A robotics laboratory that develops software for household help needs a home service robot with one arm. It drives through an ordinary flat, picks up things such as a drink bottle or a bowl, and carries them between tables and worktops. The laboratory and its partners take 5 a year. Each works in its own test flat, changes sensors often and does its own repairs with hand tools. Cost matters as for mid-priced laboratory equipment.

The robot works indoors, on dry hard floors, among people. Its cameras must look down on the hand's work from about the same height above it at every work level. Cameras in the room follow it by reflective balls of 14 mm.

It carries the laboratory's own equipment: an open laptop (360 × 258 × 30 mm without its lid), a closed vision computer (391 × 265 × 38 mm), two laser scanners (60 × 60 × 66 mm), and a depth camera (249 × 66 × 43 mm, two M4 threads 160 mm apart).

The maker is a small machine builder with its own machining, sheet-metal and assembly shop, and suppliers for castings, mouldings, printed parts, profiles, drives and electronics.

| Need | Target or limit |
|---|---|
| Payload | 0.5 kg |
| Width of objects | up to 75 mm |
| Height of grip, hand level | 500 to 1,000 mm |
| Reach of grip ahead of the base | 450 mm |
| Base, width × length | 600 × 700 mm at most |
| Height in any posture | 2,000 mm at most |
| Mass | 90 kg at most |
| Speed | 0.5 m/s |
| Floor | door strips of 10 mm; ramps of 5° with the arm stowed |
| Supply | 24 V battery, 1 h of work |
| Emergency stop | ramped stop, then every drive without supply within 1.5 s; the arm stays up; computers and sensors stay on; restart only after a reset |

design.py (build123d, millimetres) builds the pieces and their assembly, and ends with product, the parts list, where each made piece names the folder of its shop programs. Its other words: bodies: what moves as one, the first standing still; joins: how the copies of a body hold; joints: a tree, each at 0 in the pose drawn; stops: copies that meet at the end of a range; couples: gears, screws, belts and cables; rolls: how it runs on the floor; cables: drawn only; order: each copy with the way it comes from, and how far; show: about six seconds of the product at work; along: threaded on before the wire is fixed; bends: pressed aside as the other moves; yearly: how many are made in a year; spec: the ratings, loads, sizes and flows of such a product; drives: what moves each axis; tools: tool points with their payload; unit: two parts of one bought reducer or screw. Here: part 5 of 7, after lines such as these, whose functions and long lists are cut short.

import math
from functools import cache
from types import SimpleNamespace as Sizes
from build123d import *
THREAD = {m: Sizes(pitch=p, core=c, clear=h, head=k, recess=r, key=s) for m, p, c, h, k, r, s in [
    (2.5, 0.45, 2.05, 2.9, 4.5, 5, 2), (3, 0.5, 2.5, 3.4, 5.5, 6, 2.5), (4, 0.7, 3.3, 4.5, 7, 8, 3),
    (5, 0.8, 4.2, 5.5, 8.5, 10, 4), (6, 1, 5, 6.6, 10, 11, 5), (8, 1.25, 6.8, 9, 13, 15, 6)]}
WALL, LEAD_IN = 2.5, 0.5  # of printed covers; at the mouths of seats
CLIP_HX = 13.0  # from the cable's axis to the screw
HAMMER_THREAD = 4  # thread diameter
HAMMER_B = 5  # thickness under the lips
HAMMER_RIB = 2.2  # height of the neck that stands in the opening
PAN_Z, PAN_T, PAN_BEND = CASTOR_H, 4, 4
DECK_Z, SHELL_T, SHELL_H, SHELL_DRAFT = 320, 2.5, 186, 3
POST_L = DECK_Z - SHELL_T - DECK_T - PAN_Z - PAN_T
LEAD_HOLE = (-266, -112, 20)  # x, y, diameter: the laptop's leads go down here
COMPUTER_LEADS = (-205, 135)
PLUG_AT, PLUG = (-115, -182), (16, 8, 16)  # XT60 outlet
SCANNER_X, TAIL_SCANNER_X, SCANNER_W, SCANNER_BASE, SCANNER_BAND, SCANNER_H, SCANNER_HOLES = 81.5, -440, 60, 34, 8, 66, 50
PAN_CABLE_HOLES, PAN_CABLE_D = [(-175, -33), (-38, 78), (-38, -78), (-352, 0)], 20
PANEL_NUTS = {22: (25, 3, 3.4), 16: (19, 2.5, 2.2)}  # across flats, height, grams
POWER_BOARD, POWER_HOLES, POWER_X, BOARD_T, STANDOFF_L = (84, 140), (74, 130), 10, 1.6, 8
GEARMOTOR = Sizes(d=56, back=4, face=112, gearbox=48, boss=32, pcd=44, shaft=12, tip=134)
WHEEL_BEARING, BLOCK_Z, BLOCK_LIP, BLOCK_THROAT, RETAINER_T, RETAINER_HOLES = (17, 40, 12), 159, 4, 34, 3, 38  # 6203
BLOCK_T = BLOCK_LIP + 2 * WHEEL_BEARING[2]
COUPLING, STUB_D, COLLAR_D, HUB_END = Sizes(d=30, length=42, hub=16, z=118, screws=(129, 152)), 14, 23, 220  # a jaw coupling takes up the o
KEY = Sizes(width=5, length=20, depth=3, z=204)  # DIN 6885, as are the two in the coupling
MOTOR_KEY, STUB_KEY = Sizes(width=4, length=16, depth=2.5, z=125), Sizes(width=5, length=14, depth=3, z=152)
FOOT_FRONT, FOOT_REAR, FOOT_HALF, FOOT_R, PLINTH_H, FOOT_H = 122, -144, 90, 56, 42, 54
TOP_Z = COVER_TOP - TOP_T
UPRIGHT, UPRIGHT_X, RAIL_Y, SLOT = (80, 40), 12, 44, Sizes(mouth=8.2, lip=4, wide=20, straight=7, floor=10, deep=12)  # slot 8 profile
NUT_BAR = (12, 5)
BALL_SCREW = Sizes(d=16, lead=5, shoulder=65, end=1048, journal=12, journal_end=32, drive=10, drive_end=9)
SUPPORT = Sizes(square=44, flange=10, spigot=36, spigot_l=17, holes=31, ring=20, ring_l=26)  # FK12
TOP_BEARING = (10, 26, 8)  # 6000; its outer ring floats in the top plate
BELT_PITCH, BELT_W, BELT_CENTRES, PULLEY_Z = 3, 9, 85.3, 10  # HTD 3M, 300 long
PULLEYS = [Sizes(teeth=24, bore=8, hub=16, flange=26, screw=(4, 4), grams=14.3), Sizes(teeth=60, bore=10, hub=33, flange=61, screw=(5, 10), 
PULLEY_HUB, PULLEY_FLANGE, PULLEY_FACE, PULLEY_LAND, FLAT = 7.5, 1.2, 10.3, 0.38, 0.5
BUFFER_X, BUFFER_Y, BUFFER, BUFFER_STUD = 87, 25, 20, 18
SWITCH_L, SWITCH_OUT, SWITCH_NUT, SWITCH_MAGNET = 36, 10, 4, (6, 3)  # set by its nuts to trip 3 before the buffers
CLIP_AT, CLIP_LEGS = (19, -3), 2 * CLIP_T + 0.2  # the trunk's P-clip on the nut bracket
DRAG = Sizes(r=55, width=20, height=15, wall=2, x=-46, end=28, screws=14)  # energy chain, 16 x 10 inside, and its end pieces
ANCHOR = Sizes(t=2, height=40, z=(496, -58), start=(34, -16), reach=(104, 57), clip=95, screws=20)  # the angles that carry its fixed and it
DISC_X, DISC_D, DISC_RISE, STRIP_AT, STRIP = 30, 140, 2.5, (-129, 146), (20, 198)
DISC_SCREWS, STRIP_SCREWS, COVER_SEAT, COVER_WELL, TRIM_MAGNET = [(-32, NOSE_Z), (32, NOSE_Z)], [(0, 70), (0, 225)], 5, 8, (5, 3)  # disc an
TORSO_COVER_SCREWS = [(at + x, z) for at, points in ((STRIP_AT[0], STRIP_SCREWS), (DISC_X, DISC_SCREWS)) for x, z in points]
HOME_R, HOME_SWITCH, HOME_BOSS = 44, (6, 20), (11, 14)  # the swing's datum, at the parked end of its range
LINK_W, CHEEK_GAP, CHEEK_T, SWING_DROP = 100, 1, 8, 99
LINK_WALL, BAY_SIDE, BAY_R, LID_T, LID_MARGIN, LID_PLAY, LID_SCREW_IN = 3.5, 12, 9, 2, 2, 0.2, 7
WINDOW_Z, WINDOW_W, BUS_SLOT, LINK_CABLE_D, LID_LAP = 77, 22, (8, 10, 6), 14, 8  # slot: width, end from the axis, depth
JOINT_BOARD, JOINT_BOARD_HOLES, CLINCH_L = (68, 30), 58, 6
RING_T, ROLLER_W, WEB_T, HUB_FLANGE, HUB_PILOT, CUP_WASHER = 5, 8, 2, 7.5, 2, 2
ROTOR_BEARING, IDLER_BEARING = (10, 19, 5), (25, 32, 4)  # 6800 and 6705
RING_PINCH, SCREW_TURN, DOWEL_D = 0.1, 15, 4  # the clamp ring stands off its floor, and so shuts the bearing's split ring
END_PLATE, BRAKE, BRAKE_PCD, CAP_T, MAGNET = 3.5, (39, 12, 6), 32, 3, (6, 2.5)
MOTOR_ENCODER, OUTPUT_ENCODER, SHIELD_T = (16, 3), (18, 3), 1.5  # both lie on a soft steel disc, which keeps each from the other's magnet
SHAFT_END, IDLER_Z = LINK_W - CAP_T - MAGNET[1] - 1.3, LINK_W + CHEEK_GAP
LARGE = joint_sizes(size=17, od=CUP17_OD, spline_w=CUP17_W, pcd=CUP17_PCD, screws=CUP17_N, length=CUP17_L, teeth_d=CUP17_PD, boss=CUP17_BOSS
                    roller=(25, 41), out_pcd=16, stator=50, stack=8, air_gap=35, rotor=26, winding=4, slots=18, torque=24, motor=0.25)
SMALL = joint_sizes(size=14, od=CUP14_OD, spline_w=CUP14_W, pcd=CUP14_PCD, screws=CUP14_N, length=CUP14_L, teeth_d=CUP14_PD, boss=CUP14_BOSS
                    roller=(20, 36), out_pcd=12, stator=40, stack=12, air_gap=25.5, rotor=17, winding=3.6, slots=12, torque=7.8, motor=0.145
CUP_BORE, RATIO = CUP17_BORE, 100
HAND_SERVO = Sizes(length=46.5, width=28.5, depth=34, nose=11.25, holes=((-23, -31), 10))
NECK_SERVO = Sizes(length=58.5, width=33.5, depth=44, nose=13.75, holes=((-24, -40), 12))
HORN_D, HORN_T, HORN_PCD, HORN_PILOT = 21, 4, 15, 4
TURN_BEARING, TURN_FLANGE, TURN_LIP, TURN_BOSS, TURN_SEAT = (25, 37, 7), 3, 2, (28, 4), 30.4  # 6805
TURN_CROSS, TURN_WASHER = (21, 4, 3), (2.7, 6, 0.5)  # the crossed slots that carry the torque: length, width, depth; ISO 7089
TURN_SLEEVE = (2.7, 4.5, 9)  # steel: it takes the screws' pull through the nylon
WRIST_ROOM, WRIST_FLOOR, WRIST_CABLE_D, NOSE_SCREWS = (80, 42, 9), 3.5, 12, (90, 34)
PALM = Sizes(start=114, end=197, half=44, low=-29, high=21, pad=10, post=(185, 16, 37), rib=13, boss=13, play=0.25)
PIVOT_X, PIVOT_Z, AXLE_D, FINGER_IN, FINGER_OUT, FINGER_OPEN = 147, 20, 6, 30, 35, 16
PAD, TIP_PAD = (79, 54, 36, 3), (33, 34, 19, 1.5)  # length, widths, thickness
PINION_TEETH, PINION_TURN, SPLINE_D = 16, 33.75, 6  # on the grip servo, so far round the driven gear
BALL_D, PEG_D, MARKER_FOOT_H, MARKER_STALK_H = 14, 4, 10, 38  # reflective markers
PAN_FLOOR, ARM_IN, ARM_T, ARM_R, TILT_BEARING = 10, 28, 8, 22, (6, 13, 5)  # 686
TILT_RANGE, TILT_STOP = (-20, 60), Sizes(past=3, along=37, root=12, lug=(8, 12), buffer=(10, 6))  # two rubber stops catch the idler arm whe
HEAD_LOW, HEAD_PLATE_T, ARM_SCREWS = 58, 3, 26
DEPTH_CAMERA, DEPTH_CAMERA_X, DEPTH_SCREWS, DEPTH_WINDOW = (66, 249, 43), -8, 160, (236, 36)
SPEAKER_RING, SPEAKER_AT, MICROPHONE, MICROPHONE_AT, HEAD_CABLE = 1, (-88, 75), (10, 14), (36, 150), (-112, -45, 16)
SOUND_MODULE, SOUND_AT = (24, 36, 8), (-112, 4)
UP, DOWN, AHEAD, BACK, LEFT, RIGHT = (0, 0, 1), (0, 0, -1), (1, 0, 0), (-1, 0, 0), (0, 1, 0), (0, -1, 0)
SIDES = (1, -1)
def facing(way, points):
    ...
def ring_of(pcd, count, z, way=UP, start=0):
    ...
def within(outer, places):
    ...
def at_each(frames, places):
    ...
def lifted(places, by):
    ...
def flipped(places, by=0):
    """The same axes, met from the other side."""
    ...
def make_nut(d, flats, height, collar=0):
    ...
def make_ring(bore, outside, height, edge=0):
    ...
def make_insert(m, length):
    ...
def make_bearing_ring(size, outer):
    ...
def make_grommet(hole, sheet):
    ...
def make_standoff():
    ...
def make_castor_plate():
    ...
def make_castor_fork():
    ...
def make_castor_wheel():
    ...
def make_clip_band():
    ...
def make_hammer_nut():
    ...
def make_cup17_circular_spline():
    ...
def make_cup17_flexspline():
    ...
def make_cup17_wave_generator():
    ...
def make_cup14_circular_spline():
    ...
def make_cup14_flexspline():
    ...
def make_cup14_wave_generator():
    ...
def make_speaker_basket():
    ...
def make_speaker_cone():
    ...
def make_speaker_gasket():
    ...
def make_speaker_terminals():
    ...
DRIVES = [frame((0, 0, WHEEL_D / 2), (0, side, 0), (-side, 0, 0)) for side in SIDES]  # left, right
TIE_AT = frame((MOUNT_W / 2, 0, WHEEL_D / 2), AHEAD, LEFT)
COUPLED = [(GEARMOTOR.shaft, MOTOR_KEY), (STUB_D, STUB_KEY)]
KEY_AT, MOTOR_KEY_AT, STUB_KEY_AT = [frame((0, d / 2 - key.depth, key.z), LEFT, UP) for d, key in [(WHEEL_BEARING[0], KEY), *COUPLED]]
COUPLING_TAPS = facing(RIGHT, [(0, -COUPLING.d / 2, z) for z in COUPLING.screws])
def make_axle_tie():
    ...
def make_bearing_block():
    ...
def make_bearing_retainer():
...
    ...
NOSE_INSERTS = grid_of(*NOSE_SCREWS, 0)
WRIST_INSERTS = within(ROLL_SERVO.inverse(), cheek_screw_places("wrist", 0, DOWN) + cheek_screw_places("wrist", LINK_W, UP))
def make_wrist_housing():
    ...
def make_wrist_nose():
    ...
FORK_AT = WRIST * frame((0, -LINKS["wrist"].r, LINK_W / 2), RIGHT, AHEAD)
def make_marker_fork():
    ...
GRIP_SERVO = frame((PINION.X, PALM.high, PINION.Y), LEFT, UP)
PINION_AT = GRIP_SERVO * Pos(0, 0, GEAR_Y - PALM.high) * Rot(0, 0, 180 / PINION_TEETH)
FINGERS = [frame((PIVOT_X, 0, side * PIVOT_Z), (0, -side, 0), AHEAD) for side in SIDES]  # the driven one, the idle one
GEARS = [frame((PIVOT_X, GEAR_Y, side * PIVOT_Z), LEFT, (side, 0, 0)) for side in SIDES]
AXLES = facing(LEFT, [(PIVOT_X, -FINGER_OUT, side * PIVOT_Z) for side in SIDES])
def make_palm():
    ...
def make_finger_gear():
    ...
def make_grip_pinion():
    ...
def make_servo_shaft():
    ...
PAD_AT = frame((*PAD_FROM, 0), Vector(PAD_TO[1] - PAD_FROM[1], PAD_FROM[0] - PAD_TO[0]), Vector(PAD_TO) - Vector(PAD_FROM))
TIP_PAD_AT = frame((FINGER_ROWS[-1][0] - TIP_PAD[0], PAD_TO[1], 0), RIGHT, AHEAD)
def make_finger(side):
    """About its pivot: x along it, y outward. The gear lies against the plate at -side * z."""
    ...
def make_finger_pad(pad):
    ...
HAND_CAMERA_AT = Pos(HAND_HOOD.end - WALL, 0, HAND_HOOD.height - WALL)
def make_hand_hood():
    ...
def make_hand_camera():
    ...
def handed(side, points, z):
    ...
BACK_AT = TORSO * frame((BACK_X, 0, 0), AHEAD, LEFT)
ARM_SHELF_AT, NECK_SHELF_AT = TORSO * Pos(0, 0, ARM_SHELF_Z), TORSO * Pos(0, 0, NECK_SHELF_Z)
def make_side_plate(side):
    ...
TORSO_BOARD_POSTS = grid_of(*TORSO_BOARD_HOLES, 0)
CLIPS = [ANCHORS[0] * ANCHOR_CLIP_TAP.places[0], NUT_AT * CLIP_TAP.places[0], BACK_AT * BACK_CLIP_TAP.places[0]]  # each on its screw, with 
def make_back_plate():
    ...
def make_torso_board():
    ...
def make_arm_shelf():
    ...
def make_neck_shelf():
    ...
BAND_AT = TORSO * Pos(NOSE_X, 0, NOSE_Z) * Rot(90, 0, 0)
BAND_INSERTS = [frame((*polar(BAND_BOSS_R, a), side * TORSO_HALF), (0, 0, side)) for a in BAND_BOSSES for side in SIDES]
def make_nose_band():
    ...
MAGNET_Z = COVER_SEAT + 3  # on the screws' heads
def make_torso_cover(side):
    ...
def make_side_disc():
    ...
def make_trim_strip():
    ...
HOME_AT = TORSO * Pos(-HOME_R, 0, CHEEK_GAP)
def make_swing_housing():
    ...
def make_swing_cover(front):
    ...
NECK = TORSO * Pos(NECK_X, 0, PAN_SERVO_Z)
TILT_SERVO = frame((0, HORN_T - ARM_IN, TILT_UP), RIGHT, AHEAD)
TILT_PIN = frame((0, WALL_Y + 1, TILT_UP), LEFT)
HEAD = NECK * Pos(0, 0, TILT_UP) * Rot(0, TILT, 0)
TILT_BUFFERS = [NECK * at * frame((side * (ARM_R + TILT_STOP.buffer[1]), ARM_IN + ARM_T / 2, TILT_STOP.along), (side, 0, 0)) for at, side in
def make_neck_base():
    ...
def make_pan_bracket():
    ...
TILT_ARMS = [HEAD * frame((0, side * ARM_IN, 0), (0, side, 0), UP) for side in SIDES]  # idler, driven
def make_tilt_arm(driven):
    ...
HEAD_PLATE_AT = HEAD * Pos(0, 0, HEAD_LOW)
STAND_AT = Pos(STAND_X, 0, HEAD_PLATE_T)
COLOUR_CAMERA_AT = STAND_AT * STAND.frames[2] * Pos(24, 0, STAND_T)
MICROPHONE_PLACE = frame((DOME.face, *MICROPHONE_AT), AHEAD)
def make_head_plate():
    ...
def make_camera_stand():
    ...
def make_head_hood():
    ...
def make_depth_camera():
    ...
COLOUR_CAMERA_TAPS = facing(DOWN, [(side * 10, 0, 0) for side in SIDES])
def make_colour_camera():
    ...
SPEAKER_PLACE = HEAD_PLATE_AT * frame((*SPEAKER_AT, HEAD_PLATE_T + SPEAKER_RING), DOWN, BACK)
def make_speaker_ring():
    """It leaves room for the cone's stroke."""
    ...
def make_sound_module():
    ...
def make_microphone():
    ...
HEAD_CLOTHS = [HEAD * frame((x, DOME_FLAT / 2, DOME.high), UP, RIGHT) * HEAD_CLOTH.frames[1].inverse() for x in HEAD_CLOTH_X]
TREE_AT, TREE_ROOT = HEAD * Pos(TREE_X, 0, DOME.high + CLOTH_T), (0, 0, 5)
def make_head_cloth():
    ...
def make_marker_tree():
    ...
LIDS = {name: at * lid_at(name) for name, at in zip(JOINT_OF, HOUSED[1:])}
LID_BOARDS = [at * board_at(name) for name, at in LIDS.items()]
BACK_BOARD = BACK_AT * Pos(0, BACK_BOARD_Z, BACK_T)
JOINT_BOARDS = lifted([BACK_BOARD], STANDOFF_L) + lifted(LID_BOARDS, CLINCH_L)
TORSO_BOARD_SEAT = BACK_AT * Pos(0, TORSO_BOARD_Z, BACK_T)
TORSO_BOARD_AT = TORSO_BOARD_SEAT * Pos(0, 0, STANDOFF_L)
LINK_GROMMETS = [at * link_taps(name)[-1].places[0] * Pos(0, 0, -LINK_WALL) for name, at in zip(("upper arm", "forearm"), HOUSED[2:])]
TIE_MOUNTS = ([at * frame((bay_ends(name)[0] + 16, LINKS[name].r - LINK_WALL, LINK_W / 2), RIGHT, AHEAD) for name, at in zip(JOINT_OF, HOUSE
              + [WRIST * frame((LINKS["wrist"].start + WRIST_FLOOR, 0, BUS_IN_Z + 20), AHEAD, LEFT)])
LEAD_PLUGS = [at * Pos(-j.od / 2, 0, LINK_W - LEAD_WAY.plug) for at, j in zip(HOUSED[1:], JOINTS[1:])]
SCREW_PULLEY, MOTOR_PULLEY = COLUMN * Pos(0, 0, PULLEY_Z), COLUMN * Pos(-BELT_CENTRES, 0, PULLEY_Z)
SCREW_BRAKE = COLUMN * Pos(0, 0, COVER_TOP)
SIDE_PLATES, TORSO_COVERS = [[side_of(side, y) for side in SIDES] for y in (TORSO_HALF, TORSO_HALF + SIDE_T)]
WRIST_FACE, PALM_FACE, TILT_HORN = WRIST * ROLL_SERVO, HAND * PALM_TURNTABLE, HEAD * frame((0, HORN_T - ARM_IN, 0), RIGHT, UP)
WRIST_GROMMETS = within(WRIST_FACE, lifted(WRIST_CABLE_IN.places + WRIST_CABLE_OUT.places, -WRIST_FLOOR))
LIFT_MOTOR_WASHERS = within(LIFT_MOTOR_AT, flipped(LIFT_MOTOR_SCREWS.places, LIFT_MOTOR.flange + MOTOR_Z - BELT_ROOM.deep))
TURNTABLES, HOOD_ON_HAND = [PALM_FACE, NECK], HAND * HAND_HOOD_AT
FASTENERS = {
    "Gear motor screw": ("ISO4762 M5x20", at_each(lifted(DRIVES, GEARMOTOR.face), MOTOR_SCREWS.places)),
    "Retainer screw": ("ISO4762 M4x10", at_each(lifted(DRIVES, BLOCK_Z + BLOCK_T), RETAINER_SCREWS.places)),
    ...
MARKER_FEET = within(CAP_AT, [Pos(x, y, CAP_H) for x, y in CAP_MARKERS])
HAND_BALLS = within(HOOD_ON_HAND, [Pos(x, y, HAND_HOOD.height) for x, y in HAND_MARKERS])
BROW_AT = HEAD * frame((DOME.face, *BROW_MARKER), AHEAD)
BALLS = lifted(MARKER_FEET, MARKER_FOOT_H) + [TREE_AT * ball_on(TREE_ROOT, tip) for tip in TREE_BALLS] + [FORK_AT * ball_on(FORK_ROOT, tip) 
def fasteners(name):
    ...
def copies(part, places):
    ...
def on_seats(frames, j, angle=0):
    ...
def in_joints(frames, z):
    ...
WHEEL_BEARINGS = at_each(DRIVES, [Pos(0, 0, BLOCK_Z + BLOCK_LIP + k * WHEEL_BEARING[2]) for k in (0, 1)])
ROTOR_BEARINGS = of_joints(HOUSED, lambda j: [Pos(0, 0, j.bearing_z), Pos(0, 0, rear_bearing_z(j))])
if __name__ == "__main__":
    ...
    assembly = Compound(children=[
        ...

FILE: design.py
        *copies(make_gearmotor_case(), DRIVES),  # Gear motor
        *copies(make_gearmotor_shaft(), DRIVES),  # Gear motor shaft
        *copies(make_bearing_block(), lifted(DRIVES, BLOCK_Z)),  # Bearing block
        *copies(make_bearing_ring(WHEEL_BEARING, True), WHEEL_BEARINGS),  # Wheel bearing outer
        *copies(make_bearing_ring(WHEEL_BEARING, False), WHEEL_BEARINGS),  # Wheel bearing inner
        *copies(make_bearing_retainer(), lifted(DRIVES, BLOCK_Z + BLOCK_T)),  # Bearing retainer
        *copies(make_wheel_shaft(), DRIVES),  # Wheel shaft
        *copies(make_key(KEY), at_each(DRIVES, [KEY_AT])),  # Key
        *copies(make_key(MOTOR_KEY), at_each(DRIVES, [MOTOR_KEY_AT])),  # Motor key
        *copies(make_key(STUB_KEY), at_each(DRIVES, [STUB_KEY_AT])),  # Coupling key
        *copies(make_coupling(), DRIVES),  # Coupling
        TIE_AT * make_axle_tie(),  # Axle tie-1
        *copies(make_wheel_hub(), DRIVES),  # Wheel hub
        *copies(make_tyre(), DRIVES),  # Tyre
        *copies(make_ring(8.4, 24, 2), lifted(DRIVES, HUB_END)),  # Wheel washer
        CASTOR_AT * make_castor_plate(),  # Castor plate-1
        CASTOR_AT * make_castor_fork(),  # Castor fork-1
        CASTOR_AT * make_castor_wheel(),  # Castor wheel-1
        *copies(make_nut(8, 13, 6.8, 2.4), within(CASTOR_AT, CASTOR_BOLTS)),  # Castor nut
        *copies(make_grommet(PAN_CABLE_D, PAN_T), [Pos(x, y, PAN_Z) for x, y in PAN_CABLE_HOLES]),  # Pan grommet
        *copies(make_battery(), BATTERIES),  # Battery
        *copies(make_battery_strap(), STRAPS),  # Battery strap
        *copies(make_battery_cleat(), CLEATS),  # Battery cleat
        BOX_AT["wheel driver"] * make_box("wheel driver"),  # Wheel driver-1
        BOX_AT["lift driver"] * make_box("lift driver"),  # Lift driver-1
        BOX_AT["converter"] * make_box("converter"),  # Converter-1
        BOX_AT["contactor"] * make_box("contactor"),  # Contactor-1
        BOX_AT["fuse"] * make_box("fuse"),  # Main fuse-1
        BOX_AT["servo converter"] * make_box("servo converter"),  # Servo converter-1
        BOX_AT["bus adapter"] * make_box("bus adapter"),  # Bus adapter-1
        BOX_AT["stop relay"] * make_box("stop relay"),  # Stop relay-1
        REAR_PANEL["Isolator"] * make_panel_part("Isolator"),  # Isolator-1
        REAR_PANEL["Charge socket"] * make_panel_part("Charge socket"),  # Charge socket-1
        REAR_PANEL["Reset button"] * make_panel_part("Reset button"),  # Reset button-1
        REAR_PANEL["Reset button"] * Pos(0, 0, -3.5) * make_ring(0, 12, 5.8, 0.5),  # Reset button cap-1
        *copies(make_panel_nut("Isolator"), flipped([REAR_PANEL["Isolator"]], PAN_T)),  # Isolator nut
        *copies(make_panel_nut("Reset button"), flipped([REAR_PANEL["Charge socket"], REAR_PANEL["Reset button"]], PAN_T)),  # Panel nut

        *copies(make_standoff(), POWER_POSTS + within(BACK_BOARD, JOINT_BOARD_POSTS) + within(TORSO_BOARD_SEAT, TORSO_BOARD_POSTS)),  # Standoff
        Pos(POWER_X, 0, PAN_TOP + STANDOFF_L) * make_power_board(),  # Power board-1
        *copies(make_deck_post(), POSTS),  # Deck post
        Pos(0, 0, PAN_TOP + POST_L) * make_deck_plate(),  # Deck plate-1
        Pos(0, 0, DECK_Z - SHELL_H) * make_base_shell(),  # Base shell-1
        Pos(0, 0, DECK_Z - SHELL_H) * HATCH_AT * make_hatch_plug(),  # Hatch plug-1
        *copies(make_grommet(LEAD_HOLE[2], SHELL_T), [Pos(*p, DECK_Z - SHELL_T) for p in (LEAD_HOLE[:2], COMPUTER_LEADS)]),  # Shell grommet
        *copies(make_scanner_base(), SCANNERS),  # Scanner base
        *copies(make_scanner_tier(SCANNER_BASE, SCANNER_BASE + SCANNER_BAND, 0.5), SCANNERS),  # Scanner collar
        *copies(make_scanner_tier(SCANNER_BASE + SCANNER_BAND, SCANNER_H, 4), SCANNERS),  # Scanner window
        Pos(*PLUG_AT, DECK_Z) * make_outlet(),  # Outlet-1
        TRAY_AT * make_laptop_tray(),  # Laptop tray-1
        HOLDER_SIDES[0] * make_holder_side(1),  # Holder side left-1
        HOLDER_SIDES[1] * make_holder_side(-1),  # Holder side right-1
        LAPTOP_PAD_AT * make_laptop_pad(),  # Laptop pad-1
        LAPTOP_AT * make_laptop_base(),  # Laptop-1
        LAPTOP_AT * make_laptop_lid(),  # Laptop lid-1
        CRADLE_AT * make_computer_cradle(),  # Computer cradle-1
        *copies(make_cradle_pad(), CRADLE_PADS),  # Cradle pad
        COMPUTER_PLACE * make_computer(),  # Computer-1
        COMPUTER_PLACE * USB_AT * make_usb_plug(),  # USB plug-1

        COLUMN * make_column_foot(),  # Column foot-1
        *copies(make_upright(), [COLUMN * Pos(UPRIGHT_X, side * RAIL_Y, FOOT_H) for side in SIDES]),  # Upright
        *copies(make_nut_bar(), lifted(RAILS, -SLOT.lip - NUT_BAR[1])),  # Nut bar
        *copies(make_rail(), RAILS),  # Rail
        *copies(make_slider(), SLIDERS),  # Rail block
        COLUMN * Pos(0, 0, TOP_Z) * make_top_plate(),  # Top plate-1
        COLUMN * make_ball_screw(),  # Ball screw-1
        NUT_AT * make_ball_nut(),  # Ball nut-1
        COLUMN * Pos(0, 0, FOOT_H) * make_screw_support(),  # Screw support-1
        COLUMN * Pos(0, 0, BALL_SCREW.shoulder - SUPPORT.ring_l) * make_ring(BALL_SCREW.journal, SUPPORT.ring, SUPPORT.ring_l),  # Screw support ring-1
        COLUMN * Pos(0, 0, BALL_SCREW.journal_end) * make_nut(BALL_SCREW.journal, 19, 7),  # Spindle nut-1
        COLUMN * Pos(0, 0, BALL_SCREW.end) * make_bearing_ring(TOP_BEARING, True),  # Top bearing outer-1
        COLUMN * Pos(0, 0, BALL_SCREW.end) * make_bearing_ring(TOP_BEARING, False),  # Top bearing inner-1
        LIFT_MOTOR_AT * make_lift_motor(),  # Lift motor-1
        LIFT_MOTOR_AT * make_lift_motor_shaft(),  # Lift motor shaft-1
        *copies(make_ring(4.3, 9, 0.8), LIFT_MOTOR_WASHERS),  # Lift motor washer
        *copies(make_nut(4, 7, 3.2, 1.8), lifted(LIFT_MOTOR_WASHERS, 0.8)),  # Lift motor nut
        MOTOR_PULLEY * make_pulley(PULLEYS[0]),  # Motor pulley-1
        SCREW_PULLEY * make_pulley(PULLEYS[1]),  # Screw pulley-1
        SCREW_PULLEY * Pos(0, 0, PULLEY_HUB + PULLEY_FLANGE + PULLEY_FACE / 2) * make_belt(),  # Lift belt-1
        *copies(make_buffer(), at_each(COLUMN_ENDS, [Pos(0, side * BUFFER_Y, 0) for side in SIDES])),  # Buffer
        *copies(make_limit_switch(), COLUMN_ENDS),  # Limit switch
        *copies(make_nut(8, 13, SWITCH_NUT), SWITCH_NUTS),  # Switch nut
        CARRIAGE_AT * make_carriage_plate(),  # Carriage plate-1
        *copies(make_ring(5.3, 10, 1), within(CARRIAGE_AT, CARRIAGE_SCREWS.places)),  # Carriage washer
        *copies(make_ring(0, *SWITCH_MAGNET, 0.2), flipped(within(CARRIAGE_AT, CARRIAGE_MAGNETS.places) + within(SWUNG * DRIVE_SIDE, HOME_POCKET.places))),  # Switch magnet
        NUT_AT * make_nut_bracket(),  # Nut bracket-1
        *copies(make_clip_band(), at_each(CLIPS, [Pos(CLIP_HX, 0, 0) * Rot(0, 0, 180)])),  # Cable clip
        *copies(make_ring(4.3, 9, 0.8), lifted(CLIPS, CLIP_LEGS)),  # Clip washer
        *copies(make_hammer_nut(), at_each(ANCHOR_SCREWS[0], [Pos(0, 0, -ANCHOR.t - SLOT.lip) * Rot(0, 0, 90)])),  # Hammer nut
        ANCHORS[0] * make_chain_anchor(0),  # Fixed anchor-1
        ANCHORS[1] * make_chain_anchor(1),  # Riding anchor-1
        *copies(make_chain_end(), CHAIN_ENDS),  # Chain end
        BRACKET_AT * make_carriage_bracket(),  # Carriage bracket-1
        *copies(make_column_cover(), COVERS),  # Column cover
        *copies(make_slot_brush(), BRUSHES),  # Slot brush
        *copies(make_blue_panel(), BLUE_PANELS),  # Column panel
        COLUMN_CLOTH_AT * make_column_cloth(),  # Column cloth-1
        HOOK_AT * make_cable_hook(),  # Cable hook-1
        CAP_AT * make_column_cap(),  # Column cap-1
        CAP_AT * CAP_SLOPE * make_cap_cloth(),  # Cap cloth-1
        STOP_AT * make_stop_body(),  # Stop button collar-1
        STOP_AT * make_stop_head(),  # Stop button-1
        STOP_AT * make_stop_contacts(),  # Stop contacts-1
        *copies(make_marker_foot(MARKER_FOOT_H), MARKER_FEET),  # Marker foot

        BACK_AT * make_back_plate(),  # Back plate-1
        TORSO_BOARD_AT * make_torso_board(),  # Torso board-1
        SIDE_PLATES[0] * make_side_plate(1),  # Side plate left-1
        SIDE_PLATES[1] * make_side_plate(-1),  # Side plate right-1
        ARM_SHELF_AT * make_arm_shelf(),  # Arm shelf-1
        NECK_SHELF_AT * make_neck_shelf(),  # Neck shelf-1
        BAND_AT * make_nose_band(),  # Nose band-1
        *copies(make_insert(4, 8), within(BAND_AT, BAND_INSERTS)),  # Band insert
        TORSO_COVERS[0] * make_torso_cover(1),  # Torso cover left-1
        TORSO_COVERS[1] * make_torso_cover(-1),  # Torso cover right-1
        *copies(make_side_disc(), [at * Pos(-side * DISC_X, 0, 0) for at, side in zip(TORSO_COVERS, SIDES)]),  # Side disc
        *copies(make_trim_strip(), [at * Pos(-side * STRIP_AT[0], 0, 0) for at, side in zip(TORSO_COVERS, SIDES)]),  # Screw strip
        *copies(make_ring(0, *TRIM_MAGNET, 0.2), [at * p for at, side in zip(TORSO_COVERS, SIDES) for p in handed(side, TORSO_COVER_SCREWS, MAGNET_Z)]),  # Trim magnet
        TORSO * make_swing_housing(),  # Swing housing-1
        TORSO * make_swing_cover(True),  # Swing cover front-1
        TORSO * make_swing_cover(False),  # Swing cover rear-1
        HOME_AT * make_ring(0, *HOME_SWITCH, 0.4),  # Home switch-1

        *copies(make_clamp_ring(LARGE), HOUSED[:2]),  # Clamp ring 17
        *copies(make_clamp_ring(SMALL), HOUSED[2:]),  # Clamp ring 14
        *copies(make_roller_ring(LARGE, True), lifted(HOUSED[:2], RING_T)),  # Output bearing outer 17
        *copies(make_roller_ring(SMALL, True), lifted(HOUSED[2:], RING_T)),  # Output bearing outer 14
        *copies(make_roller_ring(LARGE, False), lifted(DRIVEN[:2], RING_T)),  # Output bearing inner 17
        *copies(make_roller_ring(SMALL, False), lifted(DRIVEN[2:], RING_T)),  # Output bearing inner 14
        *copies(make_hub_spacer(LARGE), DRIVEN[:2]),  # Hub spacer 17
        *copies(make_hub_spacer(SMALL), DRIVEN[2:]),  # Hub spacer 14
        *copies(make_output_hub(LARGE), DRIVEN[:2]),  # Output hub 17
        *copies(make_output_hub(SMALL), DRIVEN[2:]),  # Output hub 14
        *copies(make_cup17_flexspline(), on_seats(DRIVEN[:2], LARGE)),  # Flexspline 17
        *copies(make_cup14_flexspline(), on_seats(DRIVEN[2:], SMALL)),  # Flexspline 14
        *copies(make_cup_washer(LARGE), DRIVEN[:2]),  # Cup washer 17
        *copies(make_cup_washer(SMALL), DRIVEN[2:]),  # Cup washer 14
        *copies(make_cup17_circular_spline(), on_seats(HOUSED[:2], LARGE, SCREW_TURN)),  # Circular spline 17
        *copies(make_cup14_circular_spline(), on_seats(HOUSED[2:], SMALL, SCREW_TURN)),  # Circular spline 14
        *copies(make_cup17_wave_generator(), on_seats(HOUSED[:2], LARGE, 90)),  # Wave generator 17
        *copies(make_cup14_wave_generator(), on_seats(HOUSED[2:], SMALL, 90)),  # Wave generator 14
        *copies(make_motor_can(LARGE), HOUSED[:2]),  # Motor can 17
        *copies(make_motor_can(SMALL), HOUSED[2:]),  # Motor can 14
        *copies(make_stator(LARGE), HOUSED[:2]),  # Stator 17
        *copies(make_stator(SMALL), HOUSED[2:]),  # Stator 14
        *copies(make_rotor(LARGE), HOUSED[:2]),  # Rotor 17
        *copies(make_rotor(SMALL), HOUSED[2:]),  # Rotor 14
        *copies(make_rotor_shaft(LARGE), HOUSED[:2]),  # Rotor shaft 17
        *copies(make_rotor_shaft(SMALL), HOUSED[2:]),  # Rotor shaft 14
        *copies(make_end_plate(LARGE), HOUSED[:2]),  # End plate 17
        *copies(make_end_plate(SMALL), HOUSED[2:]),  # End plate 14
        *copies(make_idler_cap(LARGE), HOUSED[:2]),  # Motor cap 17
        *copies(make_idler_cap(SMALL), HOUSED[2:]),  # Motor cap 14
        *copies(make_bearing_ring(ROTOR_BEARING, True), ROTOR_BEARINGS),  # Rotor bearing outer
        *copies(make_bearing_ring(ROTOR_BEARING, False), ROTOR_BEARINGS),  # Rotor bearing inner
        *copies(make_ring(3.2, 9, 0.8), in_joints(HOUSED, lambda j: j.seat - 0.8)),  # Generator washer
        *copies(make_brake(), in_joints(HOUSED, lambda j: j.brake_z) + [SCREW_BRAKE]),  # Brake
        *copies(make_brake_disc(), in_joints(HOUSED, lambda j: j.brake_z) + [SCREW_BRAKE]),  # Brake disc
        *copies(make_ring(0, *MAGNET), lifted(HOUSED, SHAFT_END)),  # Rotor magnet
        *copies(make_ring(0, *MOTOR_ENCODER), lifted(HOUSED, LINK_W - MOTOR_ENCODER[1])),  # Motor encoder
        *copies(make_encoder_shield(), lifted(HOUSED, LINK_W)),  # Encoder shield
        *copies(make_ring(0, *OUTPUT_ENCODER), lifted(HOUSED[1:], LINK_W + SHIELD_T)),  # Output encoder
        *copies(make_ring(0, *MAGNET), lifted(DRIVEN[1:], LINK_W + IDLER_POCKET[1][1] - MAGNET[1])),  # Cheek magnet
        *copies(make_bearing_ring(IDLER_BEARING, True), lifted(DRIVEN[1:], IDLER_Z)),  # Idler bearing outer
        *copies(make_bearing_ring(IDLER_BEARING, False), lifted(HOUSED[1:], IDLER_Z)),  # Idler bearing inner
        *copies(make_joint_board(), JOINT_BOARDS),  # Joint board
        *copies(make_ring(3, 4.2, CLINCH_L), at_each(LID_BOARDS, JOINT_BOARD_POSTS)),  # Clinch standoff
        *copies(make_lead_plug(), LEAD_PLUGS),  # Lead plug
        *copies(make_grommet(LINK_CABLE_D, LINK_WALL), LINK_GROMMETS),  # Link grommet
        *copies(make_tie_mount(), TIE_MOUNTS),  # Tie mount

        SWUNG * DRIVE_SIDE * make_shoulder_flange(),  # Shoulder flange-1
        AT_SHOULDER * make_link("shoulder"),  # Shoulder-1
        LIDS["shoulder"] * make_lid("shoulder"),  # Shoulder lid-1
        LIDS["shoulder"] * LID_GROMMET * make_grommet(LINK_CABLE_D, LID_T),  # Lid grommet-1
        UPPER_ARM * DRIVE_SIDE * make_cheek("upper arm", True),  # Upper arm drive cheek-1
        UPPER_ARM * IDLER_SIDE * make_cheek("upper arm", False),  # Upper arm idler cheek-1
        AT_ELBOW * make_link("upper arm"),  # Upper arm-1
        LIDS["upper arm"] * make_lid("upper arm"),  # Upper arm lid-1
        FOREARM * DRIVE_SIDE * make_cheek("forearm", True),  # Forearm drive cheek-1
        FOREARM * IDLER_SIDE * make_cheek("forearm", False),  # Forearm idler cheek-1
        AT_WRIST * make_link("forearm"),  # Forearm-1
        LIDS["forearm"] * make_lid("forearm"),  # Forearm lid-1
        WRIST * DRIVE_SIDE * make_cheek("wrist", True),  # Wrist drive cheek-1
        WRIST * IDLER_SIDE * make_cheek("wrist", False),  # Wrist idler cheek-1
        WRIST_FACE * make_wrist_housing(),  # Wrist housing-1
        *copies(make_insert(4, 8), within(WRIST_FACE, WRIST_INSERTS)),  # Cheek insert
        *copies(make_insert(3, 6), within(WRIST_FACE, NOSE_INSERTS)),  # Nose insert
        *copies(make_grommet(WRIST_CABLE_D, WRIST_FLOOR), WRIST_GROMMETS),  # Wrist grommet
        WRIST_FACE * make_wrist_nose(),  # Wrist nose-1
        FORK_AT * make_marker_fork(),  # Marker fork-1
        *copies(make_servo(HAND_SERVO), [WRIST_FACE, HAND * GRIP_SERVO]),  # Hand servo
        PALM_FACE * make_horn(),  # Hand servo horn-1
        HAND * GRIP_SERVO * make_servo_shaft(),  # Grip servo shaft-1
        HAND * PINION_AT * make_grip_pinion(),  # Grip pinion-1
        *copies(make_turntable_shaft(), TURNTABLES),  # Turntable shaft
        *copies(make_bearing_ring(TURN_BEARING, True), at_each(TURNTABLES, TURN_BEARINGS)),  # Turntable bearing outer
        *copies(make_bearing_ring(TURN_BEARING, False), at_each(TURNTABLES, TURN_BEARINGS)),  # Turntable bearing inner
        *copies(make_ring(*TURN_WASHER), at_each(TURNTABLES, lifted(TURN_SCREWS, -TURN_WASHER[2]))),  # Turntable washer
        *copies(make_ring(*TURN_SLEEVE), at_each(TURNTABLES, horn_holes(TURN_SHAFT.end))),  # Turntable sleeve
        HAND * make_palm(),  # Palm-1
        *copies(make_ring(0, AXLE_D, 2 * FINGER_OUT, 0.6), within(HAND, AXLES)),  # Finger axle
        *copies(make_finger_gear(), within(HAND, GEARS)),  # Finger gear
        HAND * FINGERS[0] * make_finger(1),  # Driven finger-1
        HAND * FINGERS[1] * make_finger(-1),  # Idle finger-1
        *copies(make_finger_pad(PAD), [HAND * at * PAD_AT for at in FINGERS]),  # Finger pad
        *copies(make_finger_pad(TIP_PAD), [HAND * at * TIP_PAD_AT for at in FINGERS]),  # Tip pad
        HOOD_ON_HAND * make_hand_hood(),  # Hand hood-1
        HOOD_ON_HAND * HAND_CAMERA_AT * make_hand_camera(),  # Hand camera-1

        NECK * make_neck_base(),  # Neck base-1
        *copies(make_servo(NECK_SERVO), [NECK, NECK * TILT_SERVO]),  # Neck servo
        *copies(make_horn(), [NECK, TILT_HORN]),  # Neck servo horn
        NECK * make_pan_bracket(),  # Pan bracket-1
        *copies(make_ring(0, *TILT_STOP.buffer, 0.6), flipped(TILT_BUFFERS)),  # Tilt buffer
        NECK * TILT_PIN * make_ring(0, TILT_BEARING[0], 12, 0.6),  # Tilt pin-1
        TILT_ARMS[0] * make_tilt_arm(False),  # Tilt idler arm-1
        TILT_ARMS[1] * make_tilt_arm(True),  # Tilt drive arm-1
        TILT_ARMS[0] * make_bearing_ring(TILT_BEARING, True),  # Tilt bearing outer-1
        TILT_ARMS[0] * make_bearing_ring(TILT_BEARING, False),  # Tilt bearing inner-1
        HEAD_PLATE_AT * make_head_plate(),  # Head plate-1
        HEAD_PLATE_AT * Pos(*HEAD_CABLE[:2]) * make_grommet(HEAD_CABLE[2], HEAD_PLATE_T),  # Head grommet-1
        HEAD_PLATE_AT * Pos(DEPTH_CAMERA_X, 0, HEAD_PLATE_T) * make_depth_camera(),  # Depth camera-1
        HEAD_PLATE_AT * STAND_AT * make_camera_stand(),  # Camera stand-1
        HEAD_PLATE_AT * COLOUR_CAMERA_AT * make_colour_camera(),  # Colour camera-1
        HEAD_PLATE_AT * Pos(*SOUND_AT, HEAD_PLATE_T) * make_sound_module(),  # Sound module-1

        SPEAKER_PLACE * make_speaker_ring(),  # Speaker ring-1
        SPEAKER_PLACE * make_speaker_basket(),  # Speaker-1
        SPEAKER_PLACE * make_speaker_cone(),  # Speaker cone-1
        SPEAKER_PLACE * make_speaker_gasket(),  # Speaker gasket-1
        SPEAKER_PLACE * make_speaker_terminals(),  # Speaker terminals-1
        HEAD * MICROPHONE_PLACE * make_microphone(),  # Microphone-1
        HEAD * make_head_hood(),  # Head hood-1
        *copies(make_head_cloth(), HEAD_CLOTHS),  # Head cloth
        TREE_AT * make_marker_tree(),  # Marker tree-1
        BROW_AT * make_marker_foot(MARKER_STALK_H),  # Marker stalk-1
        *copies(make_marker_ball(), BALLS),  # Marker ball
        *copies(make_hand_marker(), HAND_BALLS),  # Hand marker

        *fasteners("Gear motor screw"),  # Gear motor screw
        *fasteners("Retainer screw"),  # Retainer screw
        *fasteners("Shaft set screw"),  # Shaft set screw
        *fasteners("Wheel screw"),  # Wheel screw
        *fasteners("Tie screw"),  # Tie screw
        *fasteners("Drive screw"),  # Drive screw
        *fasteners("Castor screw"),  # Castor screw
        *fasteners("Post screw"),  # Post screw
        *fasteners("Deck screw"),  # Deck screw
        *fasteners("Strap screw"),  # Strap screw
        *fasteners("Box screw"),  # Box screw
        *fasteners("Power board screw"),  # Power board screw
        *fasteners("Scanner screw"),  # Scanner screw
        *fasteners("Tail scanner screw"),  # Tail scanner screw
        *fasteners("Shell screw"),  # Shell screw
        *fasteners("Holder screw"),  # Holder screw
        *fasteners("Cradle screw"),  # Cradle screw
        *fasteners("Foot screw"),  # Foot screw
        *fasteners("Foot dowel"),  # Foot dowel
        *fasteners("Upright foot screw"),  # Upright foot screw
        *fasteners("Upright top screw"),  # Upright top screw
        *fasteners("Rail screw"),  # Rail screw
        *fasteners("Support screw"),  # Support screw
        *fasteners("Lift motor screw"),  # Lift motor screw
        *fasteners("Motor pulley screw"),  # Motor pulley screw
        *fasteners("Spindle pulley screw"),  # Spindle pulley screw
        *fasteners("Clip screw"),  # Clip screw
        *fasteners("Riser clip screw"),  # Riser clip screw
        *fasteners("Fixed anchor screw"),  # Fixed anchor screw
        *fasteners("Riding anchor screw"),  # Riding anchor screw
        *fasteners("Chain end screw"),  # Chain end screw
        *fasteners("Spindle brake screw"),  # Spindle brake screw
        *fasteners("Carriage screw"),  # Carriage screw
        *fasteners("Nut bracket screw"),  # Nut bracket screw
        *fasteners("Ball nut screw"),  # Ball nut screw
        *fasteners("Bracket screw"),  # Bracket screw
        *fasteners("Column cover screw"),  # Column cover screw
        *fasteners("Cap screw"),  # Cap screw
        *fasteners("Back plate screw"),  # Back plate screw
        *fasteners("Side plate screw"),  # Side plate screw
        *fasteners("Torso cover screw"),  # Torso cover screw
        *fasteners("Swing housing screw"),  # Swing housing screw
        *fasteners("Swing cover screw"),  # Swing cover screw
        *fasteners("Housing screw 17"),  # Housing screw 17
        *fasteners("Housing screw 14"),  # Housing screw 14
        *fasteners("Cup screw"),  # Cup screw
        *fasteners("Cup dowel"),  # Cup dowel
        *fasteners("Generator screw"),  # Generator screw
        *fasteners("Brake screw"),  # Brake screw
        *fasteners("Generator set screw"),  # Generator set screw
        *fasteners("Motor cap screw"),  # Motor cap screw
        *fasteners("Hub screw"),  # Hub screw
        *fasteners("Hub dowel"),  # Hub dowel
        *fasteners("Flange screw"),  # Flange screw
        *fasteners("Cheek screw"),  # Cheek screw
        *fasteners("Cheek dowel"),  # Cheek dowel
        *fasteners("Lid screw"),  # Lid screw
        *fasteners("Joint board screw"),  # Joint board screw
        *fasteners("Torso board screw"),  # Torso board screw
        *fasteners("Wrist nose screw"),  # Wrist nose screw
        *fasteners("Turntable servo screw"),  # Turntable servo screw
        *fasteners("Turntable screw"),  # Turntable screw
        *fasteners("Grip servo screw"),  # Grip servo screw
        *fasteners("Pinion screw"),  # Pinion screw
        *fasteners("Horn screw"),  # Horn screw
        *fasteners("Finger screw"),  # Finger screw
        *fasteners("Hand hood screw"),  # Hand hood screw
        *fasteners("Neck screw"),  # Neck screw
        *fasteners("Tilt servo screw"),  # Tilt servo screw
        *fasteners("Head plate screw"),  # Head plate screw
        *fasteners("Depth camera screw"),  # Depth camera screw
        *fasteners("Stand screw"),  # Stand screw
        *fasteners("Colour camera screw"),  # Colour camera screw
        *fasteners("Head hood screw"),  # Head hood screw
    ])


# ---- Product
ALU, ALU_SHEET, STEEL, SHAFT_STEEL, NYLON = "aluminium 6061-T6", "aluminium 5052-H32", "mild steel S235", "steel C45", "PA12"
WHITE, BLUE, BLACK, GREY, BARE = "#f2f2ee paint", "#15589e paint", "black plastic", "#77787a plastic", "aluminium"
SMALL_SERVO = "bus servo 12 V, 2 N m rated, 4.1 N m peak, magnetic encoder"
BRIGHT_SCREWS = [f"{name} screw" for name in ("Shell", "Holder", "Cap", "Side plate", "Torso cover", "Hub", "Flange", "Cheek", "Lid", "Wrist nose", "Grip servo", "Finger")] + ["Housing screw 17", "Housing screw 14"]


def xyz(place):
    return [round(v, 3) for v in (place.position if isinstance(place, Location) else Vector(place))]


def z_of(place, way=1):
    return [round(way * v, 5) for v in Plane(place).z_dir]


def threads(*groups, male=False):
    return [{"male": male, "d": m, "pitch": THREAD[m].pitch if m in THREAD else 1, "from": xyz(p), "to": xyz(p * Pos(0, 0, -depth))} for m, depth, places in groups for p in places]


def made(material, finish, *names):
    return {name: {"folder": name.lower().replace(" ", "_"), "material": material, "finish": finish} for name in names}


def bought(what, *parts):
    """Parts: name, material, finish, grams, and threads if it has any."""
    return {name: {"bought": what, "material": material, "finish": finish, "grams": grams, **({"threads": more[0]} if more else {})} for name, material, finish, grams, *more in parts}


def standard(what, *names):
    return {name: {"bought": what} for name in names}


def bearing(number, name):
    return standard(f"BEARING {number}", f"{name} bearing outer", f"{name} bearing inner")


def servo(what, name, s, grams):
    return bought(what, (name, ALU, BLACK, grams, threads((3, 7, servo_holes(s, 0, UP) + servo_holes(s, -s.depth, DOWN)))), (f"{name} horn", ALU, BARE, 5, threads((2.5, HORN_T - 0.2, horn_holes(HORN_T)))))


def joint_pieces(j, reducer, motor, roller):
    n = j.size
    return {**made(ALU, BARE, *[f"{name} {n}" for name in ("Clamp ring", "Hub spacer", "Motor can", "End plate", "Motor cap")]),
            **made(SHAFT_STEEL, "bright steel", *[f"{name} {n}" for name in ("Output hub", "Cup washer", "Rotor shaft")]),
            **bought(f"strain wave reducer, cup component set {n}, {RATIO} to 1, {j.torque} N m", (f"Circular spline {n}", "cast iron", "grey steel", reducer[0]), (f"Flexspline {n}", "steel", "bright steel", reducer[1]),
                     (f"Wave generator {n}", "steel", "bright steel", reducer[2], threads((3, (j.hub - j.shaft) / 2, within(Rot(0, 0, -90) * Pos(0, 0, -j.seat), generator_screws(j, j.hub / 2)))))),
            **bought(f"frameless torque motor {j.stator} x {j.stack}, bore {j.rotor}, {j.motor} N m", (f"Stator {n}", "steel", "copper", motor[0]), (f"Rotor {n}", "steel", "grey steel", motor[1])),
            **bought(f"crossed roller bearing {j.roller[0]} x {j.roller[1]} x {ROLLER_W}, split outer ring, sealed", *[(f"Output bearing {ring} {n}", "steel", "bright steel", g) for ring, g in zip(("outer", "inner"), roller)])}


PIECES = {
    **made(STEEL, "zinc steel", "Battery strap", "Battery cleat", "Nut bar", "Fixed anchor", "Riding anchor", "Encoder shield"), **made(SHAFT_STEEL, "bright steel", "Wheel shaft"),
    **made(ALU, BARE, "Axle tie", "Motor bracket", "Bearing block", "Bearing retainer", "Deck post", "Deck plate", "Top plate", "Carriage plate", "Nut bracket", "Swing housing", "Turntable shaft", "Head plate"),
    **made("aluminium 6063-T6", BARE, "Upright"), **made(ALU_SHEET, BARE, "Camera stand"), **made("ABS", "#f2f2ee plastic", "Base shell"), **made("acrylic", "#15589e plastic", "Column panel"),
    **made(ALU_SHEET, WHITE, "Chassis pan", "Laptop tray", "Holder side left", "Holder side right", "Column cover"),
    **made(ALU, WHITE, "Column foot", "Carriage bracket", "Side plate left", "Side plate right", "Shoulder flange", "Wrist nose",
           *[f"{link}{part}" for link in ("Shoulder", "Upper arm", "Forearm") for part in ("", " lid")], *[f"{link} {side} cheek" for link in ("Upper arm", "Forearm", "Wrist") for side in ("drive", "idler")]),
    **made(ALU, "#9a9ca0 paint", "Back plate", "Arm shelf", "Neck shelf"), **made(ALU, "black paint", "Neck base"), **made(ALU, "#a5824c paint", "Tilt idler arm", "Tilt drive arm"),
    **made(NYLON, WHITE, "Column cap", "Screw strip", "Swing cover front", "Swing cover rear", "Wrist housing", "Palm", "Driven finger", "Idle finger", "Hand hood", "Head hood", "Marker fork"),
    **made(NYLON, BLUE, "Torso cover left", "Torso cover right", "Side disc"), **made(NYLON, "black paint", "Computer cradle", "Pan bracket", "Marker tree", "Marker stalk"), **made(NYLON, "#77787a paint", "Nose band", "Marker foot"),
    **made("aluminium 7075-T6", BARE, "Finger gear"), **made("rubber", "black rubber", "Finger pad", "Tip pad", "Cradle pad", "Laptop pad", "Speaker ring"), **made("rubber", "#f2f2ee rubber", "Lead plug"),
    **made("fabric", "black fabric", "Column cloth", "Cap cloth", "Head cloth"), **made("FR4", "green plastic", "Power board", "Torso board", "Joint board"),
    **joint_pieces(LARGE, (75, 30, 45), (83, 32.5), (29, 21)), **joint_pieces(SMALL, (45, 18, 27), (76, 32), (23.6, 16.4)),
    **bought("brushless planetary gear motor 24 V 100 W, 50 to 1, 500-line encoder", ("Gear motor", "steel", "blackened steel", 1450, threads((5, 10, ring_of(GEARMOTOR.pcd, 4, GEARMOTOR.face, start=45)))), ("Gear motor shaft", "steel", "bright steel", 35)),
    **bought("drive wheel 192 x 34, rubber on aluminium, bore 17 with keyway", ("Wheel hub", ALU, BARE, 560), ("Tyre", "rubber", "black rubber", 290)),
    **bought("parallel key DIN6885 A 5 x 5 x 20, steel C45", ("Key", SHAFT_STEEL, "bright steel", 3.7)), **bought("parallel key DIN6885 A 4 x 4 x 16, steel C45", ("Motor key", SHAFT_STEEL, "bright steel", 1.9)),
    **bought("parallel key DIN6885 A 5 x 5 x 14, steel C45", ("Coupling key", SHAFT_STEEL, "bright steel", 2.5)),
    **bought("jaw coupling 30 x 42, steel hubs, keyed bores 12 and 14, 12.5 N m, 25 N m peak", ("Coupling", "steel", "blackened steel", 165, threads(*[(4, (COUPLING.d - d) / 2, [at]) for (d, _), at in zip(COUPLED, COUPLING_TAPS)]))),
    **bought("swivel castor, top plate 100 x 85, 100 x 32 polyurethane, 150 kg", ("Castor plate", "steel", "zinc steel", 295), ("Castor fork", "steel", "zinc steel", 304), ("Castor wheel", "rubber", GREY, 198)),
    **bought("sealed lead-acid battery 12 V 20 Ah", ("Battery", "ABS", BLACK, 6000)),
    **bought("two-channel brushless wheel driver 24 V 2 x 15 A with ramps and a quick-stop input, CAN", ("Wheel driver", ALU, "black paint", 280)),
    **bought("servo driver 24 V 20 A with brake output, limit and quick-stop inputs, CAN", ("Lift driver", ALU, "black paint", 220)),
    **bought("DC converter 24 V to 19 V 10 A, 12 V 5 A and 5 V 4 A", ("Converter", ALU, BARE, 780)),
    **bought("DC converter 24 V to 12 V 10 A, potted, short-circuit proof", ("Servo converter", ALU, BARE, 90)),
    **bought("USB adapter for CAN and a serial servo bus, isolated, with an enable input", ("Bus adapter", ALU, "black paint", 60)),
    **bought("DC contactor 24 V 50 A with auxiliary contact", ("Contactor", "PA6", BLACK, 260)),
    **bought("two-channel stop relay 24 V, with instant contacts and contacts delayed 1 s", ("Stop relay", "PA6", "#e0b828 plastic", 220)),
    **bought("blind grommet, hole 110, groove 2.5", ("Hatch plug", "rubber", "#f2f2ee rubber", 32)),
    **bought("two-way fuse holder with fuses 40 A and 7.5 A", ("Main fuse", "PA6", BLACK, 60)),
    **bought("battery isolator 24 V 50 A, M22", ("Isolator", "PA6", "red plastic", 30, threads((22, 15, [Location()]), male=True))),
    **bought("charge socket 24 V 5 A, M16", ("Charge socket", "PA6", BLACK, 12, threads((16, 15, [Location()]), male=True))),
    **bought("push button 16 mm, momentary, flush, 3 A", ("Reset button", "stainless steel 304", "stainless steel", 13.7, threads((16, 15, [Location()]), male=True)), ("Reset button cap", "stainless steel 304", "stainless steel", 2.3)),
    **{k: v for name, (d, (flats, height, grams)) in zip(("Isolator nut", "Panel nut"), PANEL_NUTS.items())
       for k, v in bought(f"thin panel nut M{d}x1, hexagon {flats}, {height} thick, brass", (name, "brass", "nickel", grams, threads((d, height, [Pos(0, 0, height)])))).items()},
    **bought("XT60 panel outlet 19 V", ("Outlet", "PA6", "#e0b828 plastic", 8)),
    **bought("laser scanner 270 deg 30 m, 12 V 0.7 A", ("Scanner base", ALU, BLACK, 130), ("Scanner collar", "PC", "#d8561e plastic", 10), ("Scanner window", "PC", BLACK, 70)),
    **bought("laptop computer 15 inch, 19 V 90 W", ("Laptop", "ABS", BLACK, 2100), ("Laptop lid", "ABS", BLACK, 600)),
    **bought("vision computer, closed laptop 16 inch, 19 V 90 W", ("Computer", "ABS", BLACK, 3100)),
    **{k: v for name, hole, sheet in (("Pan", PAN_CABLE_D, PAN_T), ("Shell", LEAD_HOLE[2], SHELL_T), ("Lid", LINK_CABLE_D, LID_T), ("Link", LINK_CABLE_D, LINK_WALL), ("Wrist", WRIST_CABLE_D, WRIST_FLOOR), ("Head", HEAD_CABLE[2], HEAD_PLATE_T))
       for k, v in bought(f"thin-wall grommet, hole {hole}, groove {sheet}", (f"{name} grommet", "rubber", "black rubber", round(0.05 * hole, 1))).items()},
    **bought("USB A plug", ("USB plug", "PVC", BLACK, 8)),
    **bought("male-female hexagon standoff M3 x 8 + 6", ("Standoff", "brass", "brass", 2, threads((3, 6, [Pos(0, 0, STANDOFF_L)])) + threads((3, 6, [Location()]), male=True))),
    **bought("guide rail 20 x 920", ("Rail", "steel", "bright steel", 2030)), **bought("ball guide block 20, wiped", ("Rail block", "steel", "bright steel", 300, threads((5, 6, SLIDER_TAPS)))),
    **bought("ball screw and nut 16 x 5, machined ends", ("Ball screw", "steel", "bright steel", 1500, threads((BALL_SCREW.journal, 8, [Pos(0, 0, BALL_SCREW.journal_end + 8)]), male=True)),
             ("Ball nut", "steel", "bright steel", 220)),
    **bought("fixed end support FK12, paired angular bearings", ("Screw support", "steel", "blackened steel", 210), ("Screw support ring", "steel", "bright steel", 40)),
    **bought("lock nut M12 x 1", ("Spindle nut", "steel", "blackened steel", 11, threads((BALL_SCREW.journal, 7, [Pos(0, 0, 7)])))),
    **bought("servo motor 24 V 150 W, 0.48 N m, encoder and power-off brake, flange 57", ("Lift motor", "steel", "black paint", 1500), ("Lift motor shaft", "steel", "bright steel", 16)),
    **{k: v for name, p in zip(("Motor pulley", "Screw pulley"), PULLEYS)
       for k, v in bought(f"timing pulley HTD 3M, {p.teeth} teeth, {BELT_W} mm belt, bore {p.bore}", (name, ALU, BARE, p.grams, threads((p.screw[0], (p.hub - p.bore) / 2, hub_screws([p.hub / 2] * 2, PULLEY_HUB / 2))))).items()},
    "Slot brush": {"bought": "self-adhesive strip brush, nylon, 24 wide", "material": "PA6", "finish": BLACK, "grams": 25, "flexible": True},
    **bought("timing belt HTD 300-3M-9", ("Lift belt", "rubber", "black rubber", 7)),
    **bought("rubber buffer 20 x 20, stud M6 x 18", ("Buffer", "rubber", "black rubber", 16, threads((6, BUFFER_STUD, [Location()]), male=True))),
    **bought("magnetic limit switch M8x1, 24 V", ("Limit switch", "brass", "nickel", 12, [{"male": True, "d": 8, "pitch": 1, "from": [0, 0, SWITCH_OUT], "to": [0, 0, SWITCH_OUT - SWITCH_L]}])),
    **bought("nylon P-clip 10 mm, 10 wide, M4, black", ("Cable clip", "PA6", BLACK, 0.85)), **bought("self-adhesive cable hook", ("Cable hook", "PA6", "#c8505a plastic", 2)),
    **bought("end piece of the energy chain 16 x 10, R55, 560 long", ("Chain end", "PA6", BLACK, 5, threads((3, DRAG.wall + 1, CHAIN_END_TAPS)))),
    **bought("self-adhesive cable tie mount 13 x 13", ("Tie mount", "PA6", BLACK, 0.3)), **bought("self-adhesive rubber bumper 10 x 6", ("Tilt buffer", "rubber", "black rubber", 0.6)),
    **bought("Hall switch 6 x 20, 3.3 V", ("Home switch", "PA6", BLACK, 3)), **bought("steel spacer sleeve 2.7 x 4.5 x 9", ("Turntable sleeve", "steel", "zinc steel", 0.7)),
    **bought("hammer nut for profile 40, slot 8, M4, steel", ("Hammer nut", "steel", "zinc steel", 5.4, threads((HAMMER_THREAD, HAMMER_B + HAMMER_RIB, [Pos(0, 0, HAMMER_RIB)])))),
    **bought("emergency stop button 22 mm, 40 mm head, twist release", ("Stop button collar", "PA6", "#b4b0aa plastic", 14, [{"male": True, "d": 22, "pitch": 1.5, "from": [0, 0, 0], "to": [0, 0, -13]}]), ("Stop button", "PA6", "#c0281e plastic", 12)),
    **bought("contact block 2 NC 24 V 6 A with fixing collar", ("Stop contacts", "PA6", BLACK, 30, [{"male": False, "d": 22, "pitch": 1.5, "from": [0, 0, -WALL], "to": [0, 0, -13.5]}])),
    **bought("spring-applied brake 39 x 12, 24 V 5 W, 0.32 N m", ("Brake", "steel", "blackened steel", 75), ("Brake disc", "steel", "bright steel", 8)),
    **bought("diametric magnet 6 x 2.5", ("Rotor magnet", "steel", "nickel", 0.5), ("Cheek magnet", "steel", "nickel", 0.5)),
    **bought("magnetic encoder module 16 x 3, 14 bit, SPI, 3.3 V", ("Motor encoder", "FR4", "green plastic", 1.2)), **bought("magnetic encoder module 18 x 3, 14 bit, SPI, 3.3 V", ("Output encoder", "FR4", "green plastic", 1.5)),
    **bought("thin section ball bearing 6705, 25 x 32 x 4, sealed", ("Idler bearing outer", "steel", "bright steel", 4), ("Idler bearing inner", "steel", "bright steel", 3)),
    **servo(SMALL_SERVO, "Hand servo", HAND_SERVO, 77), **servo("bus servo 12 V, 3 N m rated, 10.6 N m peak, magnetic encoder", "Neck servo", NECK_SERVO, 160),
    **bought(SMALL_SERVO, ("Grip servo shaft", "steel", "bright steel", 3, threads((3, 6, [Pos(0, 0, FINGER_IN - 2 - PALM.high)])))),
    **bought(f"servo pinion, module 1, {PINION_TEETH} teeth, splined bore {SPLINE_D}", ("Grip pinion", "steel", "bright steel", 10)),
    **bought("pin with centre grooves, ISO 8742, 6 x 70", ("Finger axle", "steel", "bright steel", 15)), **bought("pin with half-length grooves, ISO 8741, 6 x 12", ("Tilt pin", "steel", "bright steel", 2.6)),
    **bought("USB camera module 5 V", ("Hand camera", "ABS", BLACK, 12)),
    **bought("depth camera 12 V 1.5 A", ("Depth camera", "ABS", BLACK, 620, threads((4, 8, facing(DOWN, [(0, side * DEPTH_SCREWS / 2, 0) for side in SIDES]))))),
    **bought("colour camera with lens, USB 5 V", ("Colour camera", ALU, BLACK, 130, threads((3, 6, COLOUR_CAMERA_TAPS)))),
    **bought("small loudspeaker 57 x 17, 4 ohm, 1 W", ("Speaker", "steel", "zinc steel", 48.9), ("Speaker cone", "PC", BLACK, 0.65), ("Speaker gasket", "rubber", "black rubber", 0.5), ("Speaker terminals", "FR4", "green plastic", 0.13)),
    **bought("USB sound module with microphone input and 1 W amplifier, self-adhesive", ("Sound module", "ABS", BLACK, 8)),
    **bought("electret microphone in rubber sleeve", ("Microphone", "rubber", "black rubber", 4)),
    **bought("reflective marker ball 14", ("Marker ball", "PA6", "#8c8c8c plastic", 1.5)), **bought("reflective marker ball 9.5, self-adhesive foot", ("Hand marker", "PA6", "#8c8c8c plastic", 0.5)),
    **{k: v for name, size, grams in (("Wheel washer", "M8, 24 x 2", 6), ("Generator washer", "M3, 9 x 0.8", 0.4)) for k, v in bought(f"large washer ISO7093 {size}", (name, "steel", "zinc steel", grams)).items()},
    **bearing(6203, "Wheel"), **bearing(6000, "Top"), **bearing(6800, "Rotor"), **bearing(6805, "Turntable"), **bearing(686, "Tilt"),
    **standard("ISO7040 M8", "Castor nut"), **standard("ISO10511 M4", "Lift motor nut"), **standard("ISO4035 M8x1", "Switch nut"), **standard(f"STANDOFF M3x{CLINCH_L}", "Clinch standoff"),
    **standard("INSERT M4x8", "Band insert", "Cheek insert"), **standard("INSERT M3x6", "Nose insert"), **standard("MAGNET 6x3", "Switch magnet"), **standard("MAGNET 5x3", "Trim magnet"),
    **standard("ISO7089 M5", "Carriage washer"), **standard("ISO7089 M4", "Lift motor washer", "Clip washer"), **standard("ISO7089 M2.5", "Turntable washer"),
    **{name: {"bought": size, **({"finish": "zinc steel"} if name in BRIGHT_SCREWS else {})} for name, (size, _) in FASTENERS.items()},
}


def nth(name, count, k=0):
    """The k-th set of so many copies."""
    return [f"{name}-{k * count + i + 1}" for i in range(count)]


def one(*names, k=0):
    return [f"{name}-{k + 1}" for name in names]


def share(name, k=0, of=1):
    """A fastener's copies: all, or the k-th of so many equal shares."""
    return nth(name, len(FASTENERS[name][1]) // of, k)


def shares(*names, k=0, of=1):
    return [copy for name in names for copy in share(name, k, of)]


def sized(k, *names):
    """The copies in joint k of pieces that come in both sizes."""
    return [f"{name} {JOINTS[k].size}-{k % 2 + 1}" for name in names]


def housing_share(k):
    return f"Housing screw {JOINTS[k].size}", k % 2, 2


def housed(k):
    """What stands still with the link that houses joint k."""
    return (sized(k, "Clamp ring", "Output bearing outer", "Circular spline", "Motor can", "Stator", "End plate", "Motor cap") + nth("Rotor bearing outer", 2, k) + one("Brake", "Motor encoder", "Encoder shield", "Joint board", k=k)
            + shares("Motor cap screw", "Brake screw", "Joint board screw", k=k, of=4) + share(*housing_share(k))
            + (one("Output encoder", "Idler bearing inner", "Lead plug", "Tie mount", k=k - 1) + nth("Clinch standoff", 2, k - 1) + share("Lid screw", k - 1, 3) + one(LINK_NAMES[k - 1], f"{LINK_NAMES[k - 1]} lid") if k else []))
